Hi, we keep losing apartment and small-shop jobs because we have nothing to hang next to our main unit. I need a rainproof, wall-hung meter stack for three tenants on one three-phase, four-wire service (208Y/120 V, 60 Hz), with test-block bypass so the utility can change a meter while the tenant stays on. Each position carries 200 A continuously and has a 225 A breaker, and 1,200 A must run on through to the next stack. It has to live with 100 kA available. Tenants reach only their own breakers and can padlock them; the utility seals everything ahead of the meters.

The unit on our left ends in two 4 mm copper plates per bar, 8 mm apart, with an M12 bolt already through them 21 mm inside its side wall. The bars are 63.5 mm wide at 87 mm centres, A, B, C, neutral from the top, and their middle is 1,180.5 mm above the cabinet's bottom edge and 53 mm in front of its back. Its four M12 joining bolts sit on a 400 x 38 mm rectangle, centred 4.5 mm lower. The next stack on the right must find the same from us. Meters are ANSI C12.7 form 16S, seven blades, pushed home with 450 N. The utilities want a test opening of 279 x 254 mm, the upper jumper studs' centres 76 mm below the panel above, 6.4 mm of gap in an open pole and nuts 15.9 mm across flats. Test covers get yanked, say 150 N.

Keep it within 2,250 mm high, 750 wide with everything that sticks out, 275 off the wall when shut, and 125 kg with breakers. We'll build 2,000 a year at a mid-market price. We're an ordinary switchgear maker: sheet-metal, press, machining, welding and finishing shops, plus suppliers for castings, forgings, mouldings, extrusions, springs, cable and hardware.

The designer's answer:

## What the row and the utility settle

The bus height, bar pitch, joint and meter face are given. What remains is to fit three metered positions into 2,250 x 750 x 275 mm and to hold the bars in a fault.

- **Current:** 1,200 A along the bus and 200 A a phase at each position. A riser feeding two positions is sized for both breakers' ratings, 2 x 225 = 450 A.
- **Fault:** 100 kA has a first peak of about 220 kA. Between bars 84 mm apart that is 2 x 10⁻⁷ x 220,000² / 0.084 = 115 N/mm.
- **Hands:** 450 N into a socket, 150 N on a test cover.

## Three positions on one piece of wall

A position needs a meter cover 221 mm high and a test cover 286 mm high. Each laps the one below by 12 mm (the lowest test cover is longer and meets a fixed blank instead), so the pitch is 221 + 286 − 24 = 483 mm.

| Choice | Alternative | Why it loses |
|---|---|---|
| Breakers in a 195 mm column beside the meters | A breaker under each meter | 3 x (483 + 161) + 424 for the two end rooms = 2,356 mm, over 2,250 |
| Meters one above another | Meters side by side | 3 x 363 = 1,089 mm, over 750 |
| Bars through closed insulating ties | A post under each bar | 18.5 kN at 84 mm puts about 1.6 kN m into each post and on into 1.5 mm sheet |
| Open fork on each bar | Bar with a closed hole | The neighbour's bolt would have to come out first |

A full-height divider parts the tenants' cables and breakers from the sealed meter column.

## 1,200 A through, 200 A out

The cross bars are copper, 63.5 x 8 mm: 1,200 / 508 = 2.4 A/mm². Beside a pair of nut holes this rises to 3.5 for a few millimetres. On the left each bar ends in a 14.3 mm slot that slides over the neighbour's M12 shank and laps its plates by 35 mm. On the right two plates repeat that joint.

Three risers of aluminium, 40 x 8 mm, run at 450 / 320 = 1.4 A/mm². Aluminium saves mass where there is room for section. Copper straps of 20 x 4 mm (2.5 A/mm² at 200 A) lead from riser to test block, socket and breaker. The three feed straps to each breaker overlap as seen from the front, so they cross the divider one behind another, 13 mm apart.

## Holding the bars at 220 kA

Each tie closes round all its bars, so the forces cancel inside it and hardly reach the sheet. Four ties hold the cross bus and seven the risers. The worst riser tie takes about 161 mm of bar: 161 x 115 = 18.5 kN. Its two walls beside a bar have 2 x 11 x 28 = 616 mm², so they see 30 MPa. A cross-bus tie is weaker between its grooves: 152 x 111 = 16.9 kN on 12 x 37 mm, 38 MPa. Over the longest riser span, 174 mm, the bar bends to 115 x 174² / 12 / 2,133 = 136 MPa; the free 74 mm from the lowest tie to the taps reaches 115 x 74² / 2 / 2,133 = 148.

Links and feed straps lie ahead of the tenant's breaker and in series with it, so a fault in the tenant's wiring reaches them only as the breaker lets it through. They are braced for an estimated 45 kA peak, so only current-limiting breakers may be fitted.

## A test pole that opens by hand

Two copper sections end 16 mm apart. A 32 mm copper washer under the closing nut bridges them. At 8 N m on M8 the clamp is 8 / (0.2 x 0.008) = 5 kN, and two nested disc springs keep it up as the insulating base settles. Seven turns lift the washer 7 x 1.25 − 0.35 = 8.4 mm. A plain 40 mm bolt would let its nut go after 13.1 / 1.25 = 10.5 turns, to drop among live poles. So the closing bolts are 50 mm long, and a 3 mm grooved pin through the end stops the nut after seven. At 8 N m against the pin the nut pushes with the same 5 kN; such a pin is rated for 6.4 in double shear. In a closed pole the bolt stands 14 mm out of its nut, so it takes a deep socket, which slips over the 12 mm pin. Studs on each section take the bypass jumpers, so load passes round the meter before the poles open.

## Rain, seals and stray fingers

Each meter cover laps the test cover below it. Water entering the upright seam falls into a gutter beside the divider and drains at the bottom. Hooded, padlocked lids cover the breaker toggles. A steel tunnel shuts the cross bus away from the tenants' cables, and a slotted barrier closes the divider round each set of feed straps. Clear air round the bare bars in the divider is 13 mm at least.

## Hanging and joining

The cabinet hooks over a wall channel on two level seats and slides left onto the neighbour. At 110 kg and a friction of 0.17 that takes about 110 x 9.81 x 0.17 = 183 N. Four embosses with weld nuts meet the neighbour's joining bolts, and the bare metal there carries the earth. A cap shuts whichever end of the row stays free.

## Pieces and how 2,000 a year makes them

Large sheets are cut and folded without dedicated tools. Small repeated pieces earn dies or moulds.

| Pieces | Material | Process and what it asks |
|---|---|---|
| Body, divider, rain cap, long covers | Galvanised steel DX51D, 1.5 mm | Turret or laser, brake, powder; holes clear of bends |
| Meter and test covers | Galvanised steel DX51D | Pressed; one form for each family |
| Closing cap | Galvanised steel DX51D | Drawn twice; no corner seams to seal |
| Ledges, clips, seal tabs | Galvanised steel DX51D | Progressive dies; tapped collars in ledges and clips |
| Meter pan, handle | Structural steel S355 | Laser and brake; press tools |
| Cross bars, splices, links, the six main jaws | Copper ETP | Blanked, bent where needed, tinned; links, riser straps and feed straps epoxy coated |
| Risers, neutral bar | Aluminium 6101-T6 | Sawn, drilled in a jig, tinned |
| Ties and link clamps; socket and test bases | SMC; BMC | Compression moulded; draft |
| Lids, jaw caps, test barriers | PC V0 | Injection moulded |
| Strap barriers | GPO-3 laminate | Routed |
| Sealing rings | Aluminium 5052-H32 | Rolled hoop, stamped ears |

Bought parts are the breakers, fasteners, clinch nuts, disc springs, wire, terminals, clips and bushings.

## Order of assembly

1. Weld the cabinet and coat it.
2. Fit the bus supports and slide in the cross bars from the right.
3. Fit the risers and their ties as one ladder, then the neutral bar and bond strap.
4. Build each socket and its test blocks on a pan at the bench, pin the closing bolts over their nuts, and screw the pan in.
5. Add riser straps, feed straps, combs and strap barriers, then the breaker pans, neutral leads, breaker bases and breakers.
6. Fit the shields over the taps and the cross rails, then hang the covers from the bottom up.

## Verdict against the brief

| Target | Verdict |
|---|---|
| 2,250 x 750 x 275 mm | Met: 2,021 high (2,058 with the wall brackets swung up), 656.5 over forks and closing cap, 241 off the wall |
| 125 kg | Met: 96 kg nominal, but the pieces add up to an estimated 110 |
| 200 A a position, 1,200 A through | To be tested in a heat run; the breaker must be marked for 100 % duty, as others carry 0.8 x 225 = 180 A |
| 100 kA | Bars and ties to be tested; missed for a fault on links or feed straps, see below |
| Rainproof | To be tested |
| Neighbour's joint | 4 mm of play along the bar, 1.15 up and down; not shown in depth, 8 mm of bar in an 8 mm gap: ask if the left unit's plates spring open like ours |
| Form 16S meter | Met: seven jaws, rows 73 mm apart |
| 450 N meter push | To be tested; half of it on a ledge 58 mm deep gives about 86 MPa beside the spanner windows |
| Test opening 279 x 254 | Not shown with tolerances: 292 x 255 at nominal sizes |
| Stud 76 mm below the panel | Not shown: 76 at nominal sizes, with nothing left for tolerance; ask if 76 is a minimum |
| Gap 6.4, nut 15.9 | Met: 8.4 under the washer, 8 in all past the bolt between the sections; nut 15.9 |
| Tenant stays on during a meter change | To be tested: 200 A gives 3.1 A/mm² in a jumper stud's groove |
| 150 N on a test cover | To be tested; about 245 MPa at the handle's neck |
| Seals and padlocks | Met: rings, test covers and cap bolts take seals; each lid closes over a hasp with a 12 mm eye |
| 2,000 a year | Processes chosen for it |
| Mid-market price | Not costed; needs quotes and shop times |

Weak spots still open: the mass is about 14 kg over nominal, much of it bracing, so the nominal figure must be corrected. A fault on the links or feed straps themselves isn't limited by the breaker; only their coating and barriers guard against it, and at 220 kA they would bear (220 / 45)² = 24 times the force they are braced for, or 24 x 140 = 3,360 MPa. They need current-limiting fuses ahead of them or far stronger straps and braces; the buyer must say what the main unit lets through. The test opening has only 1 mm to spare in height and the upper studs have none below the panel, so the meter covers' lower edges must rise by the tolerances, once these are added up.

design.py (build123d, millimetres) builds the pieces and their assembly, and ends with product, the parts list, where each made piece names the folder of its shop programs. Its other words: bodies: what moves as one, the first standing still; joins: how the copies of a body hold; joints: a tree, each at 0 in the pose drawn; after: joints that move first; holds_by: the pair that keeps a setting, or hand, or load; stops: copies that meet at the end of a range; order: each copy with the way it comes from, and how far; show: about six seconds of the product at work; stands: false if it is held, hung or bolted down; mounted: what a wall, door or bench holds; comes_out: pulls right out; yearly: how many are made in a year; spec: the ratings, loads, sizes and flows of such a product; turn: leaves its place by turning; drives: what moves each axis; tools: tool points with their payload; harnesses: wires and cables with their ends, holds and runs, cut to length. Part 1 of 5:

FILE: design.py
import math

from build123d import *


# Three-position meter stack with test block bypass: 208Y/120 V, 225 A a position (200 continuous), cross bus 1200 A, Type 3R.
# Most pieces lie on their backs, as on the assembly bench: X to the right, Y up the cabinet, Z toward the front.
# Places are (x from the left wall, height over the lower edge, depth from the back); a name in _DZ is a height from a socket's centre.

# ---- Cabinet
T = 1.5  # sheet, and the inside radius of its short bends
BEND = 2 * T  # what such a bend takes of each outer face
SHIELD_T = 1  # inner sheets that carry nothing
LONG_R, JOGGLE_R, GUTTER_R = 3, 9, 6  # inside radii of the bends that run its full height: square ones, and the offsets of the sides and the gutter
WIDTH, HEIGHT = 566, 2021
FACE = 207  # outer face of the covers
SEAT = FACE - T  # front of the flanges that they lie on
BODY_TOP = HEIGHT - BEND
NECK, NECK_D, JOGGLE = 4.5, 181, 20  # the sides step in under the covers' flanges: step, depth, angle
SHOULDER_D = NECK_D - NECK / math.tan(math.radians(JOGGLE))
FLANGE_X = 26  # inner edge of the front flanges
CAP_D, CAP_SKIRT = 213, 18
FLOOR_Z, LAP = 2.5, 20  # underside of the bottom wall; width of spot-welded flanges
DIVIDER_X, DIVIDER_FLANGE_X = 202.5, 224
GUTTER_X, GUTTER_FLANGE_X, GUTTER_D, GUTTER_FOOT_D = 194, 173, 183, 160
WIREWAY, WIREWAYS = (170, 135), [(109, 87.5), (1912, 87.5)]  # windows in the divider, from the gutter to the unsealed rooms behind the blanks
FLOOR_KNOCKOUTS = [(60, 58, 92), (148, 138, 76), (52, 161, 64)]  # x, depth, hole for 3, 2 1/2 and 2 in conduit
BACK_KNOCKOUTS = [(52, 80, 64), (148, 80, 76)]
KNOCKOUT_STEP = 1.2
DRAIN, DRAINS = 6, [(290, 20), (530, 20), (530, 185)]
STAND_OFF = 5  # air behind the cabinet
FOOT, FEET = 16, [(36, 160), (WIDTH - 36, 160)]
CLEAT_LEG, CLEAT_LIP, CLEAT_SLOPE, HANGER_L, CHANNEL_L = 27, 22, 30, 500, 540
CHANNEL_T, CLEAT_PLAY, HANGER_HOOK_L, HANGER_SLIT = 2, 0.3, 340, 3
WALL_SINK, WALL_HOLE_PITCH, WALL_HOLES = 9.4, 50.8, 11  # for countersunk wood screws 6, DIN 7997, into studs at 16 in
SWIVELS, SWIVEL_T, SWIVEL_W, SWIVEL_REACH, SWIVEL_EYE = [(100, 1975), (WIDTH - 100, 1975)], 2, 30, 68, 11
CLINCH_STUD, CLINCH_STUD_L, STUD_HEAD, STUD_HEAD_T = 6, 16, 9.4, 1

# ---- Meter positions and covers
METER_X, PITCH = 382, 483
SOCKETS = [734 + k * PITCH for k in range(3)]
COVER_W, COVER_FLANGE, COVER_R = 363, 23, 3
LIP_STEP, LIP_FLAT, LIP_RAMP, OVERLAP = 2.5, 19, 7, 12
METER_LOW_DZ, TEST_LOW_DZ = -114, -388
METER_TOP_DZ, TEST_TOP_DZ = TEST_LOW_DZ + PITCH + OVERLAP, METER_LOW_DZ + OVERLAP
BLANK_W, TOP_BLANK_Z, BOTTOM_BLANK_Z, COVER_TOP = 367, 1800.5, 213.5, 2011
RETAINER_T = 1.6
TONGUE_X, TONGUE_W = 281.5, 25
BREAKER_COVER_X = (1, 196)
SCREW_INSET = 14
SEAM_SCREW_X, END_SCREW_Z, COVER_SCREW_DZ = 184.5, (100, 1917), -311
BREAKER_COVER_SCREWS = [(SCREW_INSET, z) for z in END_SCREW_Z] + [(x, s + COVER_SCREW_DZ) for s in SOCKETS for x in (SCREW_INSET, SEAM_SCREW_X)]
BLANK_SCREWS = [(WIDTH - SCREW_INSET, z) for z in END_SCREW_Z]
BLANK_STUD, BLANK_STUD_L, HOOK_SLOT, HOOK_Z, HOOK_L, HOOK_DRAW = 4, 6, 4.6, -14, 9, (9, 2)  # a blank's left flange hooks on a stud of the divider
BLANK_STUDS = [(z, face + HOOK_Z) for z, face in zip(END_SCREW_Z, (FACE, FACE + RETAINER_T))]
COVER_STUDS, COVER_NOTCH = [(z, FACE + HOOK_Z) for z in (300, 540)], 8  # they carry the breaker cover while its screws are out
THREAD, CLEAR, COVER_HOLE = 5, 5.5, 7  # extruded holes, tapped M5; clearance for M5; that of a cover, which takes up the welded cabinet's tolerance
SEAL_Z = [282, SOCKETS[1] - 313.5, SOCKETS[2] - 313.5]
SEAL_SCREW_DX, SEAL_TAB_DX, SEAL_TAB_DROP, SEAL_TAB_W, SEAL_TAB_OUT = 165.5, 171, 21, 19, 15
SEAL_TAB_R, SEAL_EYE, SEAL_EYE_Z, SEAL_KNEE_Z, SEAL_SLOT_W = 6, (11, 8), 7.5, -4.5, 3.5
SEAL_SLOT_PLAY, SEAL_FOOT_W, SEAL_FOOT_Z = 6, 44, (-24.5, -12.5)  # room over the tab, so that the cover can sink as it swings off; foot for two spot welds
SEAL_SCREWS = [(METER_X + side * SEAL_SCREW_DX, z) for z in SEAL_Z for side in (-1, 1)]
SEAL_TABS = [(METER_X + side * SEAL_TAB_DX, z - SEAL_TAB_DROP) for z in SEAL_Z for side in (-1, 1)]
OPENING, RIM, RIM_H = 158, 177, 11  # ring-type socket rim, ANSI C12.7
RING, RING_BORE, RING_W, RING_T, RING_R = 181, 168, 12, 0.8, 1.2
RING_SPLIT, RING_GAP = 14, 1  # degrees: the split from the top, and its width
RING_D, RING_SAG = FACE + RIM_H - (T + RING_W) / 2, (RING - RIM) / 2 - RING_T  # without a meter, the ring hangs on the rim
RING_EAR_H, RING_EAR_TOP, RING_EAR_FOOT, RING_EAR_RISE = 6, 18, 32, 14
RING_TAB_X, RING_TONGUE_X, RING_JOGGLE_X = 30, -42, -18  # where the two ears' arcs end, and where the tongue steps behind the tab
RING_SLOT, RING_SLOT_AT, RING_PIP_D, RING_PIP = (8, 2), (2.5, RING / 2 + 2.8), 3, [(-6, RING / 2 + 2.8)]
RING_PIP_SLOPE = 35
SHEATH_X, SHEATH_TOP, SHEATH_RELIEF = (-1, 9), 91, 1  # the tab's inner edge is hemmed back round the tongue
SHEATH_Y = RING_BORE / 2 + 2 * RING_T  # middle of the hem, on which the tongue's edge rides
TOOTH_PLAY, TOOTH_LAND, TOOTH_RAMP, TONGUE_NOSE_X = 0.1, 2, 24, 18
TAB_WELDS, WELD_MARK, TAB_SCREW_DX, TAB_D = [(102, -4), (102, -61)], 4, 69.5, 190
TAB_X, TAB_WEB_X, TAB_Y, TAB_SLOT = (59, 111), 88.5, (-28, 11), (13, 6)
TAB_FOOT_X, TAB_FOOT_Y = 94, -70  # its foot runs on down to the second weld
HANDLE_Z = [434, SOCKETS[1] - 196, SOCKETS[2] - 196]
HANDLE_T, HANDLE_L, HANDLE_FOOT = 2, 147, (22, 39)
HANDLE_ARCS = [(5, 72), (26, -58)]  # radius and turn of the root and the shoulder; a third arc runs on to the crest
HANDLE_GRIP, HANDLE_NECK, HANDLE_ROOT, HANDLE_CROWN = 14, 8.5, 13.5, 3
HANDLE_RIVETS = [(x, y) for x in (-63.5, 63.5) for y in (-12.7, 12.7)]
RIVET_HOLE, PAINTED_RIVET_HOLE = 4.1, 4.2

# ---- Breaker lids: sizes from the hinge
BREAKER_X, BREAKER_DZ = 127.5, -186
HINGE_DZ, HINGE_H = -138, 15
LID_W, LID_L, LID_WALL, LID_EDGE_R, LID_SWING = 72, 108, 2, 2.8, 109
BARREL, BARREL_W, BARREL_SKIRT, BARREL_BOSS = 14, 69, 4, 6
LID_NECK, LID_SHOULDER, LID_CREASE_Y, LID_NOSE_Z = (-2, -2), (-13.5, 11), -77, -6  # the face rises from the barrel, runs flat, and falls to the nose
LID_SHOULDER_R, LID_CREASE_R = 4, 40
LID_BOSS, LID_BOSS_Z, LID_SLOT = (30, 14), -1, (23, 5.5)  # collar round the hasp; a finger lifts the lid by it
LID_PIN, LID_PIN_L, LID_END_PLAY = 3, 80, 0.5
LID_KNURL, LID_KNURL_Z, LID_EAR_HOLE = 3.2, (3, 8), 3.3
HOOD_W, HOOD_Y, HOOD_WALL, FRAME_W, FRAME_T = 82, (-8, 12.5), 3, 76, 4
WINDOW, CURB = (34, 56), 5
FRAME_GASKET, FRAME_GASKET_Y, FRAME_GASKET_BAND, FRAME_GASKET_SILL, RIVET_BOSS = (69, 117), -50, 4, 12, 8
HASP_Y, HASP_W, HASP_T, HASP_OUT, HASP_EYE, HASP_EYE_Z = -104, 20, 3, 29, 12, 20  # the eye takes a 7.9 shackle, tilted along the lid's slope
FRAME_RIVETS, HASP_RIVET, RIVET_EDGE = [(x, y) for x in (-26, 26) for y in (-13, -92)], (0, -92), 7

# ---- Cross bus: A, B, C and neutral from the top
BUS_Z, BUS_PITCH, BUS_W = 1180.5, 87, 63.5
BUS_T, BUS_D = 8, 49
BUS_MIDDLE_D = BUS_D + BUS_T / 2
BARS = [BUS_Z + (1.5 - k) * BUS_PITCH for k in range(4)]
FORK_X, FORK_SLOT, FORK_DEPTH = -39, 14.3, 24
BUS_END_X, SPLICE_ENDS, SPLICE_T = 526, (497, 566), 4  # two plates lap the next unit's fork by 35
SPLICE_SET_X, SPLICE_SET, SPLICE_FLARE, SPLICE_FLARE_ANGLE = 524, 1.5, 8, 20  # they stand sprung open by the set, in degrees, and end in a lead-in
SPLICE_BOLTS, FORK_BOLT_X = [(511, -16), (511, 16)], 545
LANE = 30  # kept free in front of each fork nut, for a socket spanner
LANE_X = FORK_BOLT_X - LANE / 2
PORT_Z, PORT_D, PORT = 1176, 40, (60, 362)  # window in the left wall
JOINT_PORT_D, JOINT_PORT = 56, (68, PORT[1])  # that in the right wall
PLATE_D, PLATE, PLATE_T, WELL, GASKET_HOLE = 59, (110, 437), 2, 10, 10
GASKET_T, GASKET_GAP, GASKET_STOP = 3, 2, 20  # foam, drawn free; the gap to which it is squeezed; the washers that stop the closing cap
# Units are joined and bonded at four embosses of the left wall, each with a weld nut. The bolts of the neighbour's closing cap go in from its meter column, at 50 N m,
# and draw its right wall onto them. Both faces are masked from the paint; the embosses' walls are 303 mm2 of steel, and 100 kA for three cycles needs 287
JOINING_HOLES = [(BUS_MIDDLE_D + d, z) for d in (-19, 19) for z in (-200, 200)]  # depth, height from the port's middle
JOINING_HOLE, JOINING_PAD, JOINING_PAD_H, JOINING_BOLT_L = 15, 22, PLATE_T + GASKET_GAP, 20
JOINING_PAD_FOOT = JOINING_PAD + 2 * JOINING_PAD_H
PLATE_RIVETS = [(d, side * z) for d, z in ((BUS_MIDDLE_D, 210), (95, 203), (95, 68)) for side in (-1, 1)]
SPINE_W, SPINE_H, CREEP_RIB, CREEP_RIB_H = 28, 12, 4, 5  # the exit plate's brace round the bars, and its ribs between them
CAP_SEAT, CAP_PAN, CAP_H = (104, PLATE[1]), (50, 360), 48  # the closing cap stays 12.7 from the splice plates or the forks
CAP_CORNER_R, CAP_PUNCH_R, CAP_DIE_R = 14, 5, 6
TUNNEL_HALF, TUNNEL_D, TUNNEL_AIR, BUS_WINDOW = 186, 70, 6.5, (352, 34)  # from the port's middle; air round the neutral's spacer; window in the divider

# ---- Supports: the bars pass through closed windows of a tie. A fault of 100 kA, 220 at its peak, parts them with 115 N a mm, 18.5 kN at the most on one tie
SUPPORT_W, SUPPORT_WALL, SUPPORT_R, EAR_T, EAR = 28, 4, 5, 5, 12
BAR_PLAY, TIE_WALL, TIE_END, TIE_EAR, TIE_GROOVE = 0.3, 11, 12, 10, (5, 8)  # a groove in each face gives 39 of creepage between two cross bars
INSERT, INSERT_L, INSERT_HOLE, INSERT_HOLE_L, INSERT_BOSS = 10, 14, 9.3, 17, 20
BUS_SUPPORT_X, RISER_SUPPORT_Z, POST_Z = (100, 238, 403, 480), (432, 560, 950), (515, 800, 1510)
BRACE_Z = (680, 800, BARS[2] - BUS_PITCH / 2, BARS[0] - BUS_PITCH / 2)  # ties without a foot, each between two pins in the middle riser
BRACE_PIN, BRACE_PIN_L = 4, 16
BRACE_PIN_Z = [z + side * (SUPPORT_W + BRACE_PIN + BAR_PLAY) / 2 for z in BRACE_Z for side in (-1, 1)]

# ---- Test blocks: six poles, line and load in turn from the left
BLOCK_DZ, BLOCK_PITCH, POLE = -226, 84, 21
BLOCKS = [METER_X + k * BLOCK_PITCH for k in (-1, 0, 1)]
LINE_X, LOAD_X = [x - POLE for x in BLOCKS], [x + POLE for x in BLOCKS]
POLES = sorted(LINE_X + LOAD_X)
PAN_FACE, PAN_T, PAN_HALF, PAN_DZ, PAN_FLANGE = 113.5, 2, 145.5, (-308, 86), 14
BLOCK_WINDOW, SOCKET_WINDOW, LINK_WINDOW, LINK_WINDOW_DZ, PAN_WINDOW_R = (64, 64), (160, 110), (220, 64), -106, 8  # they lighten the pan; barriers and liner cover them
BARRIER, BARRIER_FLOOR, BARRIER_D = (83.6, 164), 2, 169
TEST_BASE, TEST_BASE_TOP, TEST_BASE_WALL = (77, 152), 5, 4
TEST_BASE_SCREW_Y, TEST_BASE_BOSS, TEST_BASE_WELL, TEST_BASE_PILOT = 62, 15.4, 11.2, 3.8  # its screws lie at the foot of two wells in the fin
NIB, NIB_H, NECK_SOCKET = (2.6, 22), 3, 8.8
CLINCH8, CLINCH8_H, CLINCH8_ROOM = 18, 5.5, 19.4  # as wide as a conical washer: 14 kN bear on the bar with 83 MPa
CLOSER_RIB_W, CLOSER_RIB_T = 92, 13.7  # bears the 5 kN of a closing nut at 8 N m, and holds the studs' nuts
TEST_BASE_D = PAN_FACE + BARRIER_FLOOR
SECTION_D, SECTION_W, SECTION_T, SECTION_Y = 134, 26, 4, (8, 71)
STUD_Y, TERMINAL_Y, SECTION_SCREW = 36, 58, (7, 22)
TAPPING_HOLE, TAPPING_PILOT, TAPPING_PILOT_L = 4.5, 3.5, 11  # for a screw 4.2 in glass polyester
STUD, STUD_H, STUD_TAIL, STUD_AF, STUD_HEX_H, STUD_GROOVE, STUD_GROOVE_Z = 10, 22, 16, 16, 4, 9, (15, 18)
STUD_NUT_ROOM, STUD_NUT_ROOM_H = (16.4, 13.6), 9.2
COLLAR, COLLAR_T, COLLAR_BORE = 15, 3, 8.4  # insulates the closing bolt from both sections
STRAP_D, STRAP_W, STRAP_T, STRAP_R, STRAP_END = SECTION_D + SECTION_T, 20, 4, 5, 10
CONTACT, CONTACT_T, NUT_AF, NUT_H, SPIGOT = 32, 6, 15.9, 9, 11.5
DISC, DISC_BORE, DISCS_FREE, DISC_TRAVEL = 25, 12.2, 3.55, 0.35  # two nested disc springs give 5 kN at this travel
DISCS_H = DISCS_FREE - DISC_TRAVEL
NUT_SEAT = CONTACT_T + DISCS_H
NUT_OPEN_TURNS, CLOSER_L, CLOSER_PIN, CLOSER_PIN_L = 7, 50, 3, 12  # a pin through the closing bolt's end keeps the nut on; a socket for the nut slips over it
M5_CLOSE, M6_CLEAR, M8_CLOSE, M8_CLEAR, M12_CLEAR = 5.3, 6.6, 8.4, 9, 13.5
WASHER4_T, WASHER5_T, WASHER6_T, WASHER8_T, WASHER10_T, WASHER12_T, WASHER12 = 0.8, 1.2, 1.5, 2, 2.5, 3, 29
CARRIAGE = {6: (16, 3.5, 4), 8: (20, 4.5, 5), 10: (24, 5, 6), 12: (26.6, 6.8, 4)}  # head, its height, square neck: DIN 603; M12 to ISO 8678, whose short neck ends in the splice plate, clear of the fork
M5_FREE, M6_FREE, HEAD_ROOM = 6, 7, 12  # holes in insulators, and over welded ledges; room for the head of a screw M5
CLINCH8_HOLE, CLINCH6_HOLE, CLINCH5_HOLE, BITE = 10.5, 8.65, 6.35, 0.09  # a self-clinching neck is drawn plain, larger than its hole by the bite
CLOSER_PIN_D = STRAP_D + NUT_SEAT + NUT_H + NUT_OPEN_TURNS * 1.25 + (CLOSER_PIN + BITE) / 2  # the open nut touches the pin

# ---- Risers, neutral and earth
RISER_W, RISER_T, RISER_D, RISER_Z = 40, 8, 82, (344, 1342)
RISER_FACE = RISER_D + RISER_T
NEUTRAL_X, NEUTRAL_Z = 45, (348, 1530)
JOINT_HALF, SPACER_L = 13, 50
CROSSINGS = list(zip(LINE_X + [NEUTRAL_X], BARS))
JOINT_BOLTS = [(x, z + dz) for x, z in CROSSINGS for dz in (JOINT_HALF, -JOINT_HALF)]
TAP_DZ, TAP_WEB_DZ = BARS[0] + JOINT_HALF - SOCKETS[2], -320  # the top tap of phase A shares a bolt with the cross bus
TAP_BOLTS = [(x, s + TAP_DZ) for s in SOCKETS for x in LINE_X if (x, s + TAP_DZ) not in JOINT_BOLTS]
LUG_DZ, LEAD_X, LEAD_DZ = -316, NEUTRAL_X + 12, (-362, -376)  # the top lug's bolts and nuts stand above the bus tunnel, 12.7 from it at least
NEUTRAL_LUG = dict(width=32, tang=7, reach=10, barrel=(23, 42), bore=18, wire_z=17, screw=12, hole=M8_CLOSE, bolts=(0, 20))  # 6 AWG to 300 kcmil
GROUND_LUG = dict(width=17, tang=5, reach=9, barrel=(16, 28), bore=11, wire_z=11.5, screw=8, hole=6.4, bolts=(0,))  # 14 to 2/0 AWG
GROUND_PITCH, GROUND_Z, SPARE_GROUND_Z = 30, 205, 1900
GROUND_X = [95 + k * GROUND_PITCH for k in range(3)]
LUG_STOP, LUG_STOP_H, LUG_STOP_DZ = 12, 0.9, 17  # half-sheared pegs beside the ground lugs keep them from turning
LUG_STOPS = [(GROUND_X[0] + (k - 0.5) * GROUND_PITCH, z) for z in (GROUND_Z - LUG_STOP_DZ, SPARE_GROUND_Z + LUG_STOP_DZ) for k in range(4)]
BOND_T, BOND_END, BOND_SLOT = 5, 11, 11  # 160 mm2 beside its slots; 100 kA for three cycles needs 127
BOND_STUDS = [(z, d) for d in (119, 144) for _, z in JOINT_BOLTS[6:]]  # in the left wall
BUS_COMB = dict(count=4, pitch=BUS_PITCH, bar=(BUS_T, BUS_W), depth=BUS_D)
RISER_COMB = dict(count=3, pitch=BLOCK_PITCH, bar=(RISER_T, RISER_W), depth=RISER_D)
BUS_EAR, RISER_EAR, POST_EARS, POST_EAR_T = 197.5, 127, [(-26, 0), (26, 0)], 7  # fixings, from the middle of the foot
BUS_FOOT_Y = PORT_Z - BUS_Z  # a bus support's foot is centred on the tunnel, its tie on the bars
SUPPORT_SCREWS = [(x, PORT_Z + side * BUS_EAR) for x in BUS_SUPPORT_X for side in (-1, 1)] + [(LINE_X[1] + side * RISER_EAR, z) for z in RISER_SUPPORT_Z for side in (-1, 1)]
POST_STUDS = [(NEUTRAL_X + u, z + v) for z in POST_Z for u, v in POST_EARS]
EARTH_STUDS = [(x, GROUND_Z, GROUND_LUG["tang"]) for x in GROUND_X] + [(x, SPARE_GROUND_Z, 0) for x in GROUND_X]  # with what each nut clamps

# ---- Sockets: ANSI C12.7, form 16S, for blades 19 x 2.4
JAW_DX, JAW_DZ, NEUTRAL_JAW_DX = (-36.5, -11, 36.5), 36.5, 11
JAW_SIDE, JAW_FOOT, JAW_TOE = (-1, 1, 1), 16.5, 25  # the side to which each foot points; from the blade to its bolt, and to its end
JAW_BOLT_DX = [x + side * JAW_FOOT for x, side in zip(JAW_DX, JAW_SIDE)]
JAW_T, JAW_W, JAW_GAP, JAW_H, JAW_FLARE, JAW_FLARE_ANGLE = 2, 22.5, 2, 29, 6, 30
JAW_LEAN = 0.4  # each strip leans in, to pinch the blade at the throat
JAW_DOWEL, JAW_DOWELS = 2.5, [(12.5, -7), (12.5, 7)]  # half-sheared from the outer strip into the inner one, they set the gap
JAW_CHEEK, JAW_PLAY, JAW_HEEL = 2, 0.15, (-3.5, 5.5)  # two cheeks of the base keep a jaw from turning
BUSH_AF, BUSH_FLANGE, BUSH_FLANGE_T, BUSH_WINDOW = 11, 18, 2.5, (13.4, 11.5)
JAW_WAIST, JAW_WAIST_Z = 21, (11, 21.2)  # seat of the spring, whose back stays 1 clear of the blade
JAW_TOP = JAW_H + JAW_FLARE * math.cos(math.radians(JAW_FLARE_ANGLE)) + JAW_T * math.sin(math.radians(JAW_FLARE_ANGLE))
JAW_CAP, JAW_CAP_WALL, JAW_CAP_Z, BLADE_SLOT, BLADE_LEAD_IN = (18, 26.5), 1.5, 21.5, (6.5, 23), 40
SLOT_END, SLOT_ENDS = (9, 3), [(0, -8.6), (0, 8.6)]
BARB_W, BARB_X, BARB_Z, BARB_WINDOW, BARB_WINDOWS = 7, 5.4, (27, 32.8), (2.4, 9), [(-6.25, 0), (6.25, 0)]
SPRING_T, SPRING_W, SPRING_R, SPRING_FREE = 1.2, 10, 1.8, 2.5  # each leg is bent so many degrees further than it sits: 190 N on its strip with the blade in
SOCKET_BASE, SOCKET_WALL = (144, 112), 4
SOCKET_BACK, SOCKET_FACE = STRAP_D + STRAP_T, 162
JAW_D = SOCKET_FACE + STRAP_T
NEUTRAL_JAW_D, NEUTRAL_JAW_T, NEUTRAL_JAW_R, NEUTRAL_JAW_SCREWS = 175.5, 1, 2, (12, 0)
NEUTRAL_STRAP_W, NEUTRAL_STRAP_Y, NEUTRAL_NECK_W, NEUTRAL_WING_W = 10, (-29, 18), 5, 11
NEUTRAL_STEP, NEUTRAL_STEP_Y = 3, -15  # the strap steps forward onto the shroud
NEUTRAL_JAW_WING = [(-5.5, 22.5), (-1.2, 18.5), (-7.5, 0)]  # free, the wings stand 1.1 apart
JAW_SEAT_END, BASE_SLOT, BASE_SLOT_DX = 29, (3, 12), 41
RIB_T, RIB_D, RIB_DX, RIB_END_Y, POCKET_X, POCKET_Y = 3.4, 199, (-24, 25), 53, 0.5, -5.5  # walls between the phases; the pocket of load jaw B
SHROUD_X, SHROUD_Y, SHROUD_T, SHROUD_TONGUE_W, SHROUD_PLAY = (-1.5, 22.5), (-53, -20), 2.5, 14, 0.5
PHASE_RIBS = [(RIB_DX[0], 12, RIB_END_Y), (RIB_DX[1], 22, RIB_END_Y), *[(x, -RIB_END_Y, POCKET_Y) for x in RIB_DX], (POCKET_X, SHROUD_Y[1] + SHROUD_PLAY, POCKET_Y)]  # x, from, to
PLATFORM, PLATFORM_AT, SPARE_HOLE, SPARE_HOLES = (47, 31), (-3, 6), 4, [(-10, 0), (-1, 11)]
PLATFORM_ROOM, PLATFORM_ROOM_X, NUT_ROOM = (24, 23), -10, (9.1, 25)
LEG_DX, LEG_END, LEG_W, LEG_BOSS, JAW_POST, POST_PLAY = 105, 12, 32, 16, 18, 1.2
SLEEVE, SLEEVE_WALL, SLEEVE_HOLE, NECK_RELIEF, NECK_RELIEF_H = 8, 1, 9.2, 9.5, 1.5
POST_PROUD = 0.2  # posts and bushes are longer than their holes in the base, so that a jaw's bolt clamps metal only
LINER_T, LINER_W, LINER_TOP_DZ = 0.5, 246, 81
BRACKET_T, BRACKET_W, BRACKET_X, BRACKET_WEB_X, SURGE_HOLE, SURGE_DX = 2, 18, (50, LEG_DX + 8), 82, 4, 56.5
LINK_SLANT_DZ, LINK_STEP_DZ = (-110, -60), -146
LINK_CLAMP, LINK_CLAMP_T, LINK_CLAMP_DZ, CLAMP_BOSS, CLAMP_PILOT, CLAMP_PILOT_L = (166, 20), 12, -48, 13, 4, 17.5
LINK_CLAMP_D, CLAMP_SCREWS = STRAP_D - LINK_CLAMP_T, [(x, LINK_CLAMP_DZ) for x in (-75, 75, -24, 29)]  # outside the links, then between them

# ---- Breakers and their feed
BREAKER, BREAKER_D, BREAKER_POLE, BREAKER_PAD_Y = (105, 161, 70), 119, 35, 71.5
BREAKER_SCREWS = [(x, y) for x in (-17.5, 17.5) for y in (-55, 55)]
BREAKER_POLES = [BREAKER_X + k * BREAKER_POLE for k in (-1, 0, 1)]
BREAKER_GRIP, TOGGLE_H, TOGGLE_THROW = 44, 66, 30
BREAKER_NOSE_L, BREAKER_NOSE_H, ESCUTCHEON, ESCUTCHEON_H = 76, 82, (30, 52), 86
TERMINAL_BAY, TERMINAL, TERMINAL_T, LOAD_LUG_H, LOAD_LUG_BORE = (24.5, 42), (23, 19), 4, 30, 18
LOAD_LUG_SCREW, LOAD_LUG_SCREW_H, LOAD_LUG_KEY, BREAKER_SCREW_WELL = 14, 5, 8, 10.2
ARC_VENT, ARC_VENT_L, ARC_VENT_Z, TRIP_BUTTON, TRIP_BUTTON_AT = (18, 2), 8, (58, 62, 66), 5, (0, -20)
TOGGLE, TOGGLE_L, TOGGLE_DRUM, TOGGLE_DRUM_W, TOGGLE_PIN, TOGGLE_PIN_L, TOGGLE_SLOT_L = (16, 10), 40, 28, 17, 6, 29, 21.2
BREAKER_BASE_Y, BREAKER_FIN, BREAKER_FIN_Y, BREAKER_FIN_BOSS, BREAKER_SILL_H = (-113, 90), (6, 27), -95, 12, 17.5
BREAKER_FIN_X = [side * x for x in (BREAKER_POLE / 2, 51) for side in (-1, 1)]
GUARD_T, GUARD_W, GUARD_Y, GUARD_AIR = 1.5, 108, (-113.5, -48), 4  # terminal shield; its skirt ends so far in front of the straps
GUARD_D, GUARD_SCREWS = BREAKER_D + BREAKER[2], [(x, BREAKER_FIN_Y) for x in BREAKER_FIN_X[:2]]
BREAKER_PAN_X, BREAKER_PAN_Y, BREAKER_PAN_FLANGE, BOND_NOTCH = (-89.5, 54.5), (-84, 98), 12, (70, 70)
RUN_DZ, RUN_STEP, RUN_BEND_DZ, RUN_SLOPES = -348, 17, -330, (60, 45)  # the three feed straps cross the divider one behind the other
RUN_D = [STRAP_D - k * RUN_STEP for k in (2, 1, 0)]
TINE, TINE_T, TINE_WALL, TINE_TIP, TINE_BARB, COMB_BACK = 10, 12, 3, 4, 0.8, 14
STRAP_PLAY = 0.4  # with room for the epoxy coat
COMBS = {145: "A", 252: "AC", 298: "AC", 340: "C", 382: "C"}  # x, and the straps that it snaps on; at a let-through of 45 kA peak the straps bear 140 MPa
PASS_DZ, PASS_D = (-371, -244), (91, 155)  # their window in the divider
STRAP_BARRIER_T, STRAP_BARRIER_DZ, STRAP_BARRIER_D = 4, (-376, -226), (74, 165)
PASS_RIVETS = [(-362, 83), (-250, 83), (-235, 145)]

# ---- Neutral leads, two a position: white stranded switchboard wire, in the least sizes that utilities take
JAW_WIRE, TEST_WIRE = "AWG12 white XLPE 600 V", "AWG8 white XLPE 600 V"
JAW_RUNS, TEST_RUNS = (201, 92, 78, 234, 87), (111, 75)  # free lengths from terminal to clip to terminal
JAW_RING = dict(hole=M5_CLOSE, eye=10, length=15, t=1, bore=3.6, barrel=6)  # crimp ring DIN 46234 5-6, at both ends of the jaw lead
TEST_BAR_RING = dict(hole=M5_CLOSE, eye=10, length=16, t=1.1, bore=4.5, barrel=8)  # DIN 46234 5-10
TEST_STUD_RING = dict(TEST_BAR_RING, hole=M8_CLOSE, eye=14, length=20)  # DIN 46234 8-10
BAR_RING_SPIN, STUD_RING_SPIN = 45, -135  # rings point up and away from the tenant's neutral cable; down and back from the stud
TEST_NEUTRAL, THIN_NUT_H = (-272, 138), 4  # the stud's height and depth; its ring lies between two brass nuts, so that the contact clamps metal only
JAW_CLIP, TEST_CLIP = dict(bore=4, reach=10), dict(bore=5, reach=10.5)  # P-clips; the reach is from the lead to the screw
P_CLIP_T, P_CLIP_W, P_CLIP_LEGS, P_CLIP_BEND, P_CLIP_R, P_CLIP_HOLE, P_CLIP_PILOT = 1.2, 10, 2.6, 1, 4, 4.4, 3.3
P_CLIP_X, P_CLIP_DZ = 243, (-10, -102)  # the jaw lead's lane on the meter pan
PAN_CLIP_SCREWS = [(P_CLIP_X + JAW_CLIP["reach"], dz) for dz in P_CLIP_DZ]
EDGE_CLIP, EDGE_CLIP_Z, EDGE_CLIP_SLOT, EDGE_CLIP_DZ = (8, 10), (-8, 6), (5, 2), -175  # carries it over the cut edge of the pan's flange
LEAD_TAB_X, LEAD_TAB_W, LEAD_TAB_D, LEAD_TAB_END_DZ = BREAKER_X - BREAKER_POLE / 2, 16, 85, -317  # on the breaker pan, behind the gap between feed straps A and B
TAB_CLIP_SCREWS = [(LEAD_TAB_X, dz) for dz in (-281, -301)]  # jaw lead, test lead
LEAD_HOLE, LEAD_PASS = (TAB_CLIP_SCREWS[0][1] - JAW_CLIP["reach"], 102), 14.3  # in the strap barrier, for a 9/16 in snap bushing
BUSHING_BORE, BUSHING_HEAD, BUSHING_HEAD_T, BUSHING_L = 11.1, 16.7, 1.6, 9  # the jaw lead's ring passes, a finger doesn't
BUSHING_PLAY, BUSHING_BARB, BUSHING_FINGER, BUSHING_SLIT = 0.2, 0.5, 4, 0.8

# ---- Ledges, rails and barriers
PAN_D, BREAKER_PAN_D = PAN_FACE - PAN_T, PAN_FACE - T
LEDGE_T = 2.5
LEDGE = dict(width=30, reach=45.5, past=9.5, leg=25)
PAN_LEDGE = dict(LEDGE, width=205, reach=48.5, screws=(-BUS_PITCH, 0, BUS_PITCH))  # takes the push and pull of a meter
CLIP = dict(width=20, reach=25.5, past=6, leg=17.5)  # its leg ends short of the bend of the front flange
CLIP_LEG_W, CLIP_ROOT = 42, 10
PAN_LEDGE_DZ = BUS_Z - SOCKETS[1]
PAN_WALLS = [(DIVIDER_X + T, 1), (WIDTH - T, -1)]  # wall, and the way a ledge points from it
BREAKER_LEDGES = [(T, 1, -108), (T, 1, -250), (DIVIDER_X, -1, -108), (DIVIDER_X, -1, -205)]  # wall, way, height
METER_PAN_SCREWS = [(x + way * PAN_LEDGE["reach"], PAN_LEDGE_DZ + y) for x, way in PAN_WALLS for y in PAN_LEDGE["screws"]]
BREAKER_PAN_SCREWS = [(x + way * LEDGE["reach"], dz) for x, way, dz in BREAKER_LEDGES]
RAIL_DZ, CROSS_BARRIER_DZ = -97, 102  # behind the laps of the covers; they leave the utility's test opening of 279 x 254 free
RAIL_Z, CROSS_BARRIER_Z = [s + RAIL_DZ for s in SOCKETS], [s + CROSS_BARRIER_DZ for s in SOCKETS[:2]]
END_BARRIER_Z = [BOTTOM_BLANK_Z - LAP / 2, SOCKETS[2] + CROSS_BARRIER_DZ - LAP / 2]
RAIL_WALLS = [(DIVIDER_X + T, 1), (WIDTH - NECK - T, -1)]
RAIL_D, RAIL_L, RAIL_W, RAIL_H = 185.5, 315, 21, 14
SHELF_Y, SHELF_D = -12, 142  # of a cross barrier; its edge is further from the taps' bolts than a contact washer is wide
RAIL_DROP, CROSS_BARRIER_DROP, RAIL_EAR = 18, 43, 14  # their right clips stand so much lower, between the spanner's lanes
APRON_X, APRON_DZ = (-PAN_HALF, LANE_X - METER_X), (CROSS_BARRIER_DZ + SHELF_Y - PITCH, PAN_DZ[0] - 0.5)  # front of a tap shield
APRON_D, APRON_FLOOR_D, APRON_PLAY = 155.5, 95, 2
APRON_EAR, APRON_SCREWS = (15, 24), [(-134, -293), (134, -293)]
APRON_STUDS = [(x, APRON_DZ[0] - 13) for x, _ in APRON_SCREWS]  # the lowest shield slips over them, without nuts, and they carry its floor
BACK_STUDS = POST_STUDS + [p[:2] for p in EARTH_STUDS] + [(METER_X + x, SOCKETS[0] + dz) for x, dz in APRON_STUDS]

DRAFT, ROOT_R = 1, 0.5  # of mouldings; their inside corners
CUT = Mode.SUBTRACT
UP = (Align.CENTER, Align.CENTER, Align.MIN)
DOWN = (Align.CENTER, Align.CENTER, Align.MAX)


# ================================================================ Features, each added to the part being built

def bent(line, t=T, r=None):
    """Section of a bent sheet: the metal lies to the left of the line, and r is the inside radius of all bends, or a list of them."""
    radii = r if isinstance(r, list) else [r or t] * (len(line) - 2)
    near = [Vector(p) for p in line]
    ways = [(b - a).normalized() for a, b in zip(near, near[1:])]
    lefts = [Vector(-w.Y, w.X) for w in ways]
    far = [p + (a + b) * (t / (1 + a.dot(b))) for p, a, b in zip(near, lefts[:1] + lefts, lefts + lefts[-1:])]
    outside = [a.cross(b).Z > 0 for a, b in zip(ways, ways[1:])]
    with BuildSketch() as section:
        with BuildLine():
            FilletPolyline(*near, radius=[r + t if o else r for r, o in zip(radii, outside)])
            FilletPolyline(*far, radius=[r if o else r + t for r, o in zip(radii, outside)])
            Line(near[0], far[0])
            Line(near[-1], far[-1])
        make_face()
    return section.sketch


def fold_upright(line, y0, y1, t=T, r=None, mode=Mode.ADD):
    """Sheet with its bends along Y; the line is in X and Z."""
    extrude(Plane.XZ.offset(-y0) * bent(line, t, r), amount=y1 - y0, dir=(0, 1, 0), mode=mode)


def fold_across(line, x0, x1, t=T, r=None, mode=Mode.ADD):
    """Sheet with its bends along X; the line is in Y and Z."""
    extrude(Plane.YZ.offset(x0) * bent(line, t, r), amount=x1 - x0, dir=(1, 0, 0), mode=mode)


def run(rise, angle):
    """Length that a slope takes."""
    return rise / math.tan(math.radians(angle))


def lean(height):
    """What the draft takes off a moulded wall of that height."""
    return height * math.tan(math.radians(DRAFT))


def block(xs, ys, zs, mode=Mode.ADD):
    with Locations((sum(xs) / 2, sum(ys) / 2, sum(zs) / 2)):
        Box(abs(xs[1] - xs[0]), abs(ys[1] - ys[0]), abs(zs[1] - zs[0]), mode=mode)


def standing(plane, places, z0, z1):
    return [plane.location * Pos(x, y, z0) * Rot(0 if z1 > z0 else 180, 0, 0) for x, y in places]


def pad(size, z0, z1, places=((0, 0),), r=2, draft=0, mode=Mode.ADD, plane=Plane.XY):
    """Rounded rectangles, full size at z0 and narrowing toward z1 by the draft."""
    with BuildPart() as one:
        with BuildSketch():
            RectangleRounded(*size, r)
        extrude(amount=abs(z1 - z0), taper=draft)
    with Locations(*standing(plane, places, z0, z1)):
        add(one.part, mode=mode)


def slab(xs, ys, z0, z1, r=2, mode=Mode.ADD):
    """A drafted pad, given by its sides."""
    pad((xs[1] - xs[0], ys[1] - ys[0]), z0, z1, [(sum(xs) / 2, sum(ys) / 2)], r, DRAFT, mode)


def pegs(d, z0, z1, places=((0, 0),), draft=0, mode=Mode.ADD, plane=Plane.XY):
    """Rounds, full size at z0 and narrowing toward z1 by the draft."""
    h = abs(z1 - z0)
    with Locations(*standing(plane, places, z0, z1)):
        if draft:
            Cone(d / 2, d / 2 - h * math.tan(math.radians(draft)), h, align=UP, mode=mode)
        else:
            Cylinder(d / 2, h, align=UP, mode=mode)


def holes(d, z0, z1, places=((0, 0),), draft=0, plane=Plane.XY):
    pegs(d, z0, z1, places, draft, CUT, plane)


def windows(size, z0, z1, places=((0, 0),), r=2, draft=0, plane=Plane.XY):
    pad(size, z0, z1, places, r, draft, CUT, plane)


def square_holes(d, z0, z1, places):
    """For the neck of a carriage bolt."""
    windows((d + 0.5, d + 0.5), z0, z1, places, r=0.5)


def collar_height(t):
    """As high as the sheet is thick, if the hole's metal gives so much."""
    return min(t, 0.22 * THREAD + 0.4 * t)


def collars(places, face, t=T):
    """Extruded, tapped holes; each collar stands behind a sheet whose front is at face."""
    foot = face - t - collar_height(t)
    pegs(THREAD + t, foot, face - t, places)
    holes(THREAD, foot, face, places)


def knockouts(places, z, plane=Plane.XY):
    """Discs in a sheet that lies between z and z + T."""
    for x, y, d in places:
        pegs(d, z + T, z + T + KNOCKOUT_STEP, [(x, y)], plane=plane)
        holes(d, z, z + KNOCKOUT_STEP, [(x, y)], plane=plane)


def half_shears(d, height, t, places):
    """A peg above and a pit below, in a sheet that lies on Z = 0."""
    pegs(d, t, t + height, places)
    holes(d, 0, height, places)


def level_faces(part, z):
    """The flat faces at that height, the largest last."""
    return part.faces().filter_by(Plane.XY).filter_by_position(Axis.Z, z - 0.01, z + 0.01).sort_by(SortBy.AREA)


def between(places, x0, x1):
    return [p for p in places if x0 < p[0] < x1]


# ================================================================ Cabinet

BODY_SIDE = [(FLANGE_X, SEAT), (NECK, SEAT), (NECK, NECK_D), (0, SHOULDER_D), (0, 0)]
BODY_LINE = BODY_SIDE + [(WIDTH - x, d) for x, d in reversed(BODY_SIDE)]
FLANGE_SCREWS = between(BREAKER_COVER_SCREWS, 0, FLANGE_X) + BLANK_SCREWS


def seal_seats(x0, x1):
    """In the front flange between these: the threads of the sealing screws, and the slots of the seal tabs."""
    collars(between(SEAL_SCREWS, x0, x1), SEAT)
    windows((T + 0.5, SEAL_TAB_W + 1), SEAT - T, SEAT, between(SEAL_TABS, x0, x1), r=0.5)

def make_body():
    with BuildPart() as body:
        fold_upright(BODY_LINE, 0, BODY_TOP, r=[LONG_R, JOGGLE_R, JOGGLE_R, LONG_R] * 2)
        # Bus ports in both sides; joining embosses on the left, their holes on the right
        windows(PORT[::-1], 0, T, [(PORT_Z, PORT_D)], r=3, plane=Plane.YZ)
        windows(JOINT_PORT[::-1], WIDTH - T, WIDTH, [(PORT_Z, JOINT_PORT_D)], r=3, plane=Plane.YZ)
        joining = [(PORT_Z + z, d) for d, z in JOINING_HOLES]
        pegs(JOINING_PAD_FOOT, 0, -JOINING_PAD_H, joining, draft=45, plane=Plane.YZ)
        holes(JOINING_PAD_FOOT, T, T - JOINING_PAD_H, joining, draft=45, plane=Plane.YZ)
        holes(JOINING_HOLE, -JOINING_PAD_H, WIDTH, joining, plane=Plane.YZ)
        holes(CLINCH_STUD, 0, T, BOND_STUDS, plane=Plane.YZ)
        holes(RIVET_HOLE, 0, T, [(PORT_Z + z, d) for d, z in PLATE_RIVETS], plane=Plane.YZ)
        # Front flanges; the right one is notched in front of the fork nuts
        collars(FLANGE_SCREWS, SEAT)
        seal_seats(METER_X, WIDTH)
        for z in BARS:
            block((LANE_X, WIDTH), (z - LANE / 2, z + LANE / 2), (SEAT - BEND - LONG_R, SEAT), CUT)
        # Embossed feet and rear knockouts
        pegs(FOOT + 2 * STAND_OFF, 0, -STAND_OFF, FEET, draft=45)
        holes(FOOT + 2 * STAND_OFF, T, T - STAND_OFF, FEET, draft=45)
        holes(M8_CLEAR, -STAND_OFF, 0, FEET)
        holes(CLINCH_STUD + 0.4, 0, T, SWIVELS)
        holes(CLINCH_STUD, 0, T, BACK_STUDS)
        holes(CLINCH6_HOLE, 0, T, SUPPORT_SCREWS)
        half_shears(LUG_STOP, LUG_STOP_H, T, LUG_STOPS)
        knockouts(BACK_KNOCKOUTS, 0)
    return body.part


def make_rain_cap():
    """Origin on its top, over the body's back left corner; Z is up, and the front is at -Y."""
    with BuildPart() as cap:
        fold_upright([(WIDTH + T, -CAP_SKIRT), (WIDTH + T, 0), (-T, 0), (-T, -CAP_SKIRT)], BEND - CAP_D, T - BEND)
        fold_across([(T, -CAP_SKIRT), (T, 0), (-CAP_D, 0), (-CAP_D, -CAP_SKIRT)], T, WIDTH - T)
        # The skirts run on to close the corners
        for y in (-CAP_D, 0):
            block((-T, WIDTH + T), (y, y + T), (-CAP_SKIRT, -BEND))
        for x in (-T, WIDTH):
            block((x, x + T), (T + 0.2 - CAP_D, -0.2), (-CAP_SKIRT, -BEND))
    return cap.part


def make_bottom_wall():
    """Origin on its underside, under the body's back left corner; Z is up, and the front is at -Y."""
    edge, front = T + BEND, BEND - SEAT
    with BuildPart() as wall:
        fold_upright([(T, LAP), (T, 0), (WIDTH - T, 0), (WIDTH - T, LAP)], BEND - SHOULDER_D, -edge)
        block((NECK + BEND, WIDTH - NECK - BEND), (front, -edge), (0, T))
        for x0, x1 in ((edge + T, DIVIDER_X - 4), (DIVIDER_X + LAP + 4, WIDTH - edge - T)):
            fold_across([(-LAP, 0), (-T, 0), (-T, LAP)], x0, x1)
        for x0, x1 in ((FLANGE_X, GUTTER_FLANGE_X), (DIVIDER_FLANGE_X, TONGUE_X - TONGUE_W / 2), (TONGUE_X + TONGUE_W / 2, WIDTH - FLANGE_X)):
            fold_across([(-SEAT, LAP), (-SEAT, 0), (LAP - SEAT, 0)], x0 + 2, x1 - 2)
        # The tongue enters the slot of the bottom blank
        block((TONGUE_X - TONGUE_W / 2, TONGUE_X + TONGUE_W / 2), (0.3 - FACE, front), (0, T))
        holes(DRAIN, 0, T, [(x, -d) for x, d in DRAINS])
        block((GUTTER_X, DIVIDER_X), (-SEAT, 2 - GUTTER_D), (0, T), CUT)  # the gutter drains here
        knockouts([(x, -d, size) for x, d, size in FLOOR_KNOCKOUTS], 0)
    return wall.part


DIVIDER_LINE = [(DIVIDER_FLANGE_X, SEAT), (DIVIDER_X, SEAT), (DIVIDER_X, T), (DIVIDER_X + LAP, T)]


def make_divider():
    web = (DIVIDER_X, DIVIDER_X + T)
    with BuildPart() as divider:
        fold_upright(DIVIDER_LINE, FLOOR_Z + T, BODY_TOP, r=LONG_R)
        windows(BUS_WINDOW, *web, [(BUS_Z, BUS_MIDDLE_D)], r=3, plane=Plane.YZ)
        windows(WIREWAY, *web, WIREWAYS, plane=Plane.YZ)
        windows((PASS_DZ[1] - PASS_DZ[0], PASS_D[1] - PASS_D[0]), *web, [(s + sum(PASS_DZ) / 2, sum(PASS_D) / 2) for s in SOCKETS], plane=Plane.YZ)
        holes(RIVET_HOLE, *web, [(s + dz, d) for s in SOCKETS for dz, d in PASS_RIVETS], plane=Plane.YZ)
        holes(BLANK_STUD, *web, BLANK_STUDS, plane=Plane.YZ)
        seal_seats(0, METER_X)
    return divider.part


GUTTER_LINE = [(DIVIDER_X, GUTTER_FOOT_D), (DIVIDER_X, GUTTER_D - run(DIVIDER_X - GUTTER_X, 45)), (GUTTER_X, GUTTER_D), (GUTTER_X, SEAT), (GUTTER_FLANGE_X, SEAT)]


def make_gutter_strip():
    """With the divider it forms the gutter under the upright seam."""
    with BuildPart() as strip:
        fold_upright(GUTTER_LINE, FLOOR_Z + T, BODY_TOP, r=[GUTTER_R, GUTTER_R, LONG_R])
        collars(between(BREAKER_COVER_SCREWS, FLANGE_X, GUTTER_X), SEAT)
        holes(BLANK_STUD, GUTTER_X - T, GUTTER_X, COVER_STUDS, plane=Plane.YZ)
    return strip.part


TUNNEL_SIDE = [(-TUNNEL_HALF - LAP, T), (-TUNNEL_HALF, T), (-TUNNEL_HALF, TUNNEL_D)]
TUNNEL_LINE = TUNNEL_SIDE + [(-y, d) for y, d in reversed(TUNNEL_SIDE)]


def make_bus_tunnel():
    """Shuts the unmetered cross bus off from the tenants' gutter. A bus support slides in through the notches in its sides, and closes them."""
    with BuildPart() as tunnel:
        fold_across(TUNNEL_LINE, T + LONG_R, DIVIDER_X - 0.5, SHIELD_T)
        windows((RISER_W + 2 * TUNNEL_AIR, SPACER_L + 2 * TUNNEL_AIR), TUNNEL_D, TUNNEL_D + SHIELD_T, [(NEUTRAL_X, BARS[3] - PORT_Z)])
        windows((SUPPORT_W + 1, 2 * (LAP + BEND)), 0, TUNNEL_D + SHIELD_T, [(BUS_SUPPORT_X[0], side * (TUNNEL_HALF + LAP)) for side in (-1, 1)], r=0.5)
    return tunnel.part


def wall_angle(width, reach, past, leg, screws=(0,)):
    """Angle welded to a wall: the wall is X = 0, the seat Z = 0."""
    with BuildPart() as ledge:
        fold_upright([(0, leg - LEDGE_T), (0, -LEDGE_T), (reach + past, -LEDGE_T)], -width / 2, width / 2, LEDGE_T)
        fillet(ledge.edges().filter_by(Axis.Z).group_by(Axis.X)[-1], 2)
        collars([(reach, y) for y in screws], 0, LEDGE_T)
    return ledge.part


def make_ledge():
    return wall_angle(**LEDGE)


def make_pan_ledge():
    """A socket spanner reaches the fork nuts through its two windows; the small holes clear the screws of the lead's clips."""
    with BuildPart() as ledge:
        add(wall_angle(**PAN_LEDGE))
        for z in BARS[1:3]:
            windows((2 * (WIDTH - T - LANE_X), LANE), -LEDGE_T, 2 * LEDGE_T, [(0, z - BUS_Z)], r=6)
        holes(CLEAR, -LEDGE_T, 0, [(x - DIVIDER_X - T, dz - PAN_LEDGE_DZ) for x, dz in PAN_CLIP_SCREWS])
    return ledge.part


def make_rail_clip():
    """Its leg is wider than its seat, to take two spot welds."""
    with BuildPart() as clip:
        add(wall_angle(**CLIP))
        fold_upright([(0, CLIP["leg"] - LEDGE_T), (0, -LEDGE_T), (CLIP_ROOT, -LEDGE_T)], -CLIP_LEG_W / 2, CLIP_LEG_W / 2, LEDGE_T)
    return clip.part


RAIL_HOLE_X = [x + way * CLIP["reach"] - METER_X for x, way in RAIL_WALLS]
RAIL_END = LANE_X - METER_X - RAIL_EAR - T  # of its folds, on the right


def rail_ends(width, drop):
    """A hole on the left; on the right an ear that runs down, beside the spanner's lane, to its clip."""
    stem, foot = (RAIL_END + T, LANE_X - METER_X), (-drop - RAIL_EAR / 2, RAIL_EAR / 2 - drop)
    block((RAIL_END, stem[1]), (BEND + T - width / 2, width / 2 - BEND - T), (0, T))
    block(stem, (foot[0], 0), (0, T))
    block((stem[0], RAIL_L / 2), foot, (0, T))
    holes(M5_FREE, 0, T, list(zip(RAIL_HOLE_X, (0, -drop))))


def make_cross_rail():
    with BuildPart() as rail:
        fold_across([(-RAIL_W / 2, RAIL_H), (-RAIL_W / 2, 0), (RAIL_W / 2, 0), (RAIL_W / 2, RAIL_H)], -RAIL_L / 2, RAIL_END)
        rail_ends(RAIL_W, RAIL_DROP)
    return rail.part


def make_cross_barrier():
    """Rail with a shelf that reaches back under the tap shield's floor; together they part two positions."""
    with BuildPart() as barrier:
        fold_across([(SHELF_Y, SHELF_D - RAIL_D), (SHELF_Y, 0), (-SHELF_Y, 0), (-SHELF_Y, RAIL_H)], -RAIL_L / 2, RAIL_END)
        rail_ends(-2 * SHELF_Y, CROSS_BARRIER_DROP)
    return barrier.part


def make_end_barrier():
    """Shuts the sealed meter column off from the room behind a blank cover. Origin as for the bottom wall."""
    (left, _), (right, _) = PAN_WALLS
    edge, front = T + BEND, -RAIL_D - RAIL_H
    with BuildPart() as barrier:
        fold_upright([(left, LAP), (left, 0), (right, 0), (right, LAP)], BEND - SHOULDER_D, -edge - LONG_R, SHIELD_T)
        fold_across([(-LAP, 0), (-T, 0), (-T, LAP)], left + LAP + edge, right - edge, SHIELD_T)
        fold_across([(front, LAP), (front, 0), (-LAP, 0)], left + edge, right - NECK - BEND, SHIELD_T)
    return barrier.part


def make_seal_tab():
    """Stands through flange and test cover for the seal wire; its foot is welded to the wall at X = reach. Z = 0 is the covers' face."""
    reach = RAIL_WALLS[1][0] - METER_X - SEAL_TAB_DX
    with BuildPart() as tab:
        fold_upright([(reach, SEAL_FOOT_Z[0]), (reach, SEAL_KNEE_Z - run(reach - T / 2, 45)), (T / 2, SEAL_KNEE_Z), (T / 2, SEAL_TAB_OUT)],
                     -SEAL_FOOT_W / 2, SEAL_FOOT_W / 2)
        for side in (-1, 1):
            block((-T, reach), (side * SEAL_TAB_W / 2, side * SEAL_FOOT_W), (SEAL_FOOT_Z[1], SEAL_TAB_OUT), CUT)
        fillet(tab.edges().filter_by(Axis.X).group_by(Axis.Z)[-1], SEAL_TAB_R)
        windows(SEAL_EYE, -T, T, [(0, SEAL_EYE_Z)], r=3.5, plane=Plane.YZ)
    return tab.part


HANGER_SEAT = run(CHANNEL_T + CLEAT_PLAY, CLEAT_SLOPE) + T * math.tan(math.radians(CLEAT_SLOPE / 2))
HANGER_Z = BUS_Z + HANGER_SEAT


def cleat_line(t, slope):
    """From a lip on the wall to a leg on the cabinet's back."""
    length = run(STAND_OFF - t, slope)
    return [(-length - CLEAT_LIP, -STAND_OFF), (-length, -STAND_OFF), (0, -t), (CLEAT_LEG, -t)]


def make_hanger():
    """The hook in the middle draws the wall channel's edge under the two level seats beside it, which carry the weight."""
    hook = HANGER_HOOK_L / 2
    with BuildPart() as hanger:
        fold_across(cleat_line(T, CLEAT_SLOPE), -hook, hook)
        block((-HANGER_L / 2, HANGER_L / 2), (HANGER_SLIT, CLEAT_LEG), (-T, 0))
        for side in (-1, 1):
            block((side * (hook + HANGER_SLIT), side * HANGER_L / 2), (-HANGER_SEAT, CLEAT_LEG), (-T, 0))
    return hanger.part


CHANNEL_LINE = cleat_line(CHANNEL_T, JOGGLE)
WALL_SCREWS = [((k - WALL_HOLES // 2) * WALL_HOLE_PITCH, CHANNEL_LINE[0][0] + WALL_SINK) for k in range(WALL_HOLES)]


def make_wall_channel():
    """The screws' heads stand 1.6 out of their countersinks, in 3 of room."""
    face = CHANNEL_T - STAND_OFF
    with BuildPart() as channel:
        fold_across(CHANNEL_LINE, -CHANNEL_L / 2, CHANNEL_L / 2, CHANNEL_T)
        holes(M6_CLEAR, -STAND_OFF, face, WALL_SCREWS)
        holes(WALL_SINK, face, -STAND_OFF, WALL_SCREWS, draft=45)
    return channel.part


def make_swivel_bracket():
    """Swung up, its eye takes a wall screw; the hanger carries the weight."""
    with BuildPart() as bracket:
        with BuildSketch():
            with Locations((0, -SWIVEL_REACH / 2)):
                SlotCenterToCenter(SWIVEL_REACH, SWIVEL_W, rotation=90)
        extrude(amount=SWIVEL_T)
        holes(CLINCH_STUD, 0, SWIVEL_T)
        holes(SWIVEL_EYE, 0, SWIVEL_T, [(0, -SWIVEL_REACH)])
    return bracket.part


# ================================================================ Covers: Z = 0 is the outer face

def cover_line(x0, x1, face=0):
    return [(x1, -COVER_FLANGE), (x1, face), (x0, face), (x0, -COVER_FLANGE)]
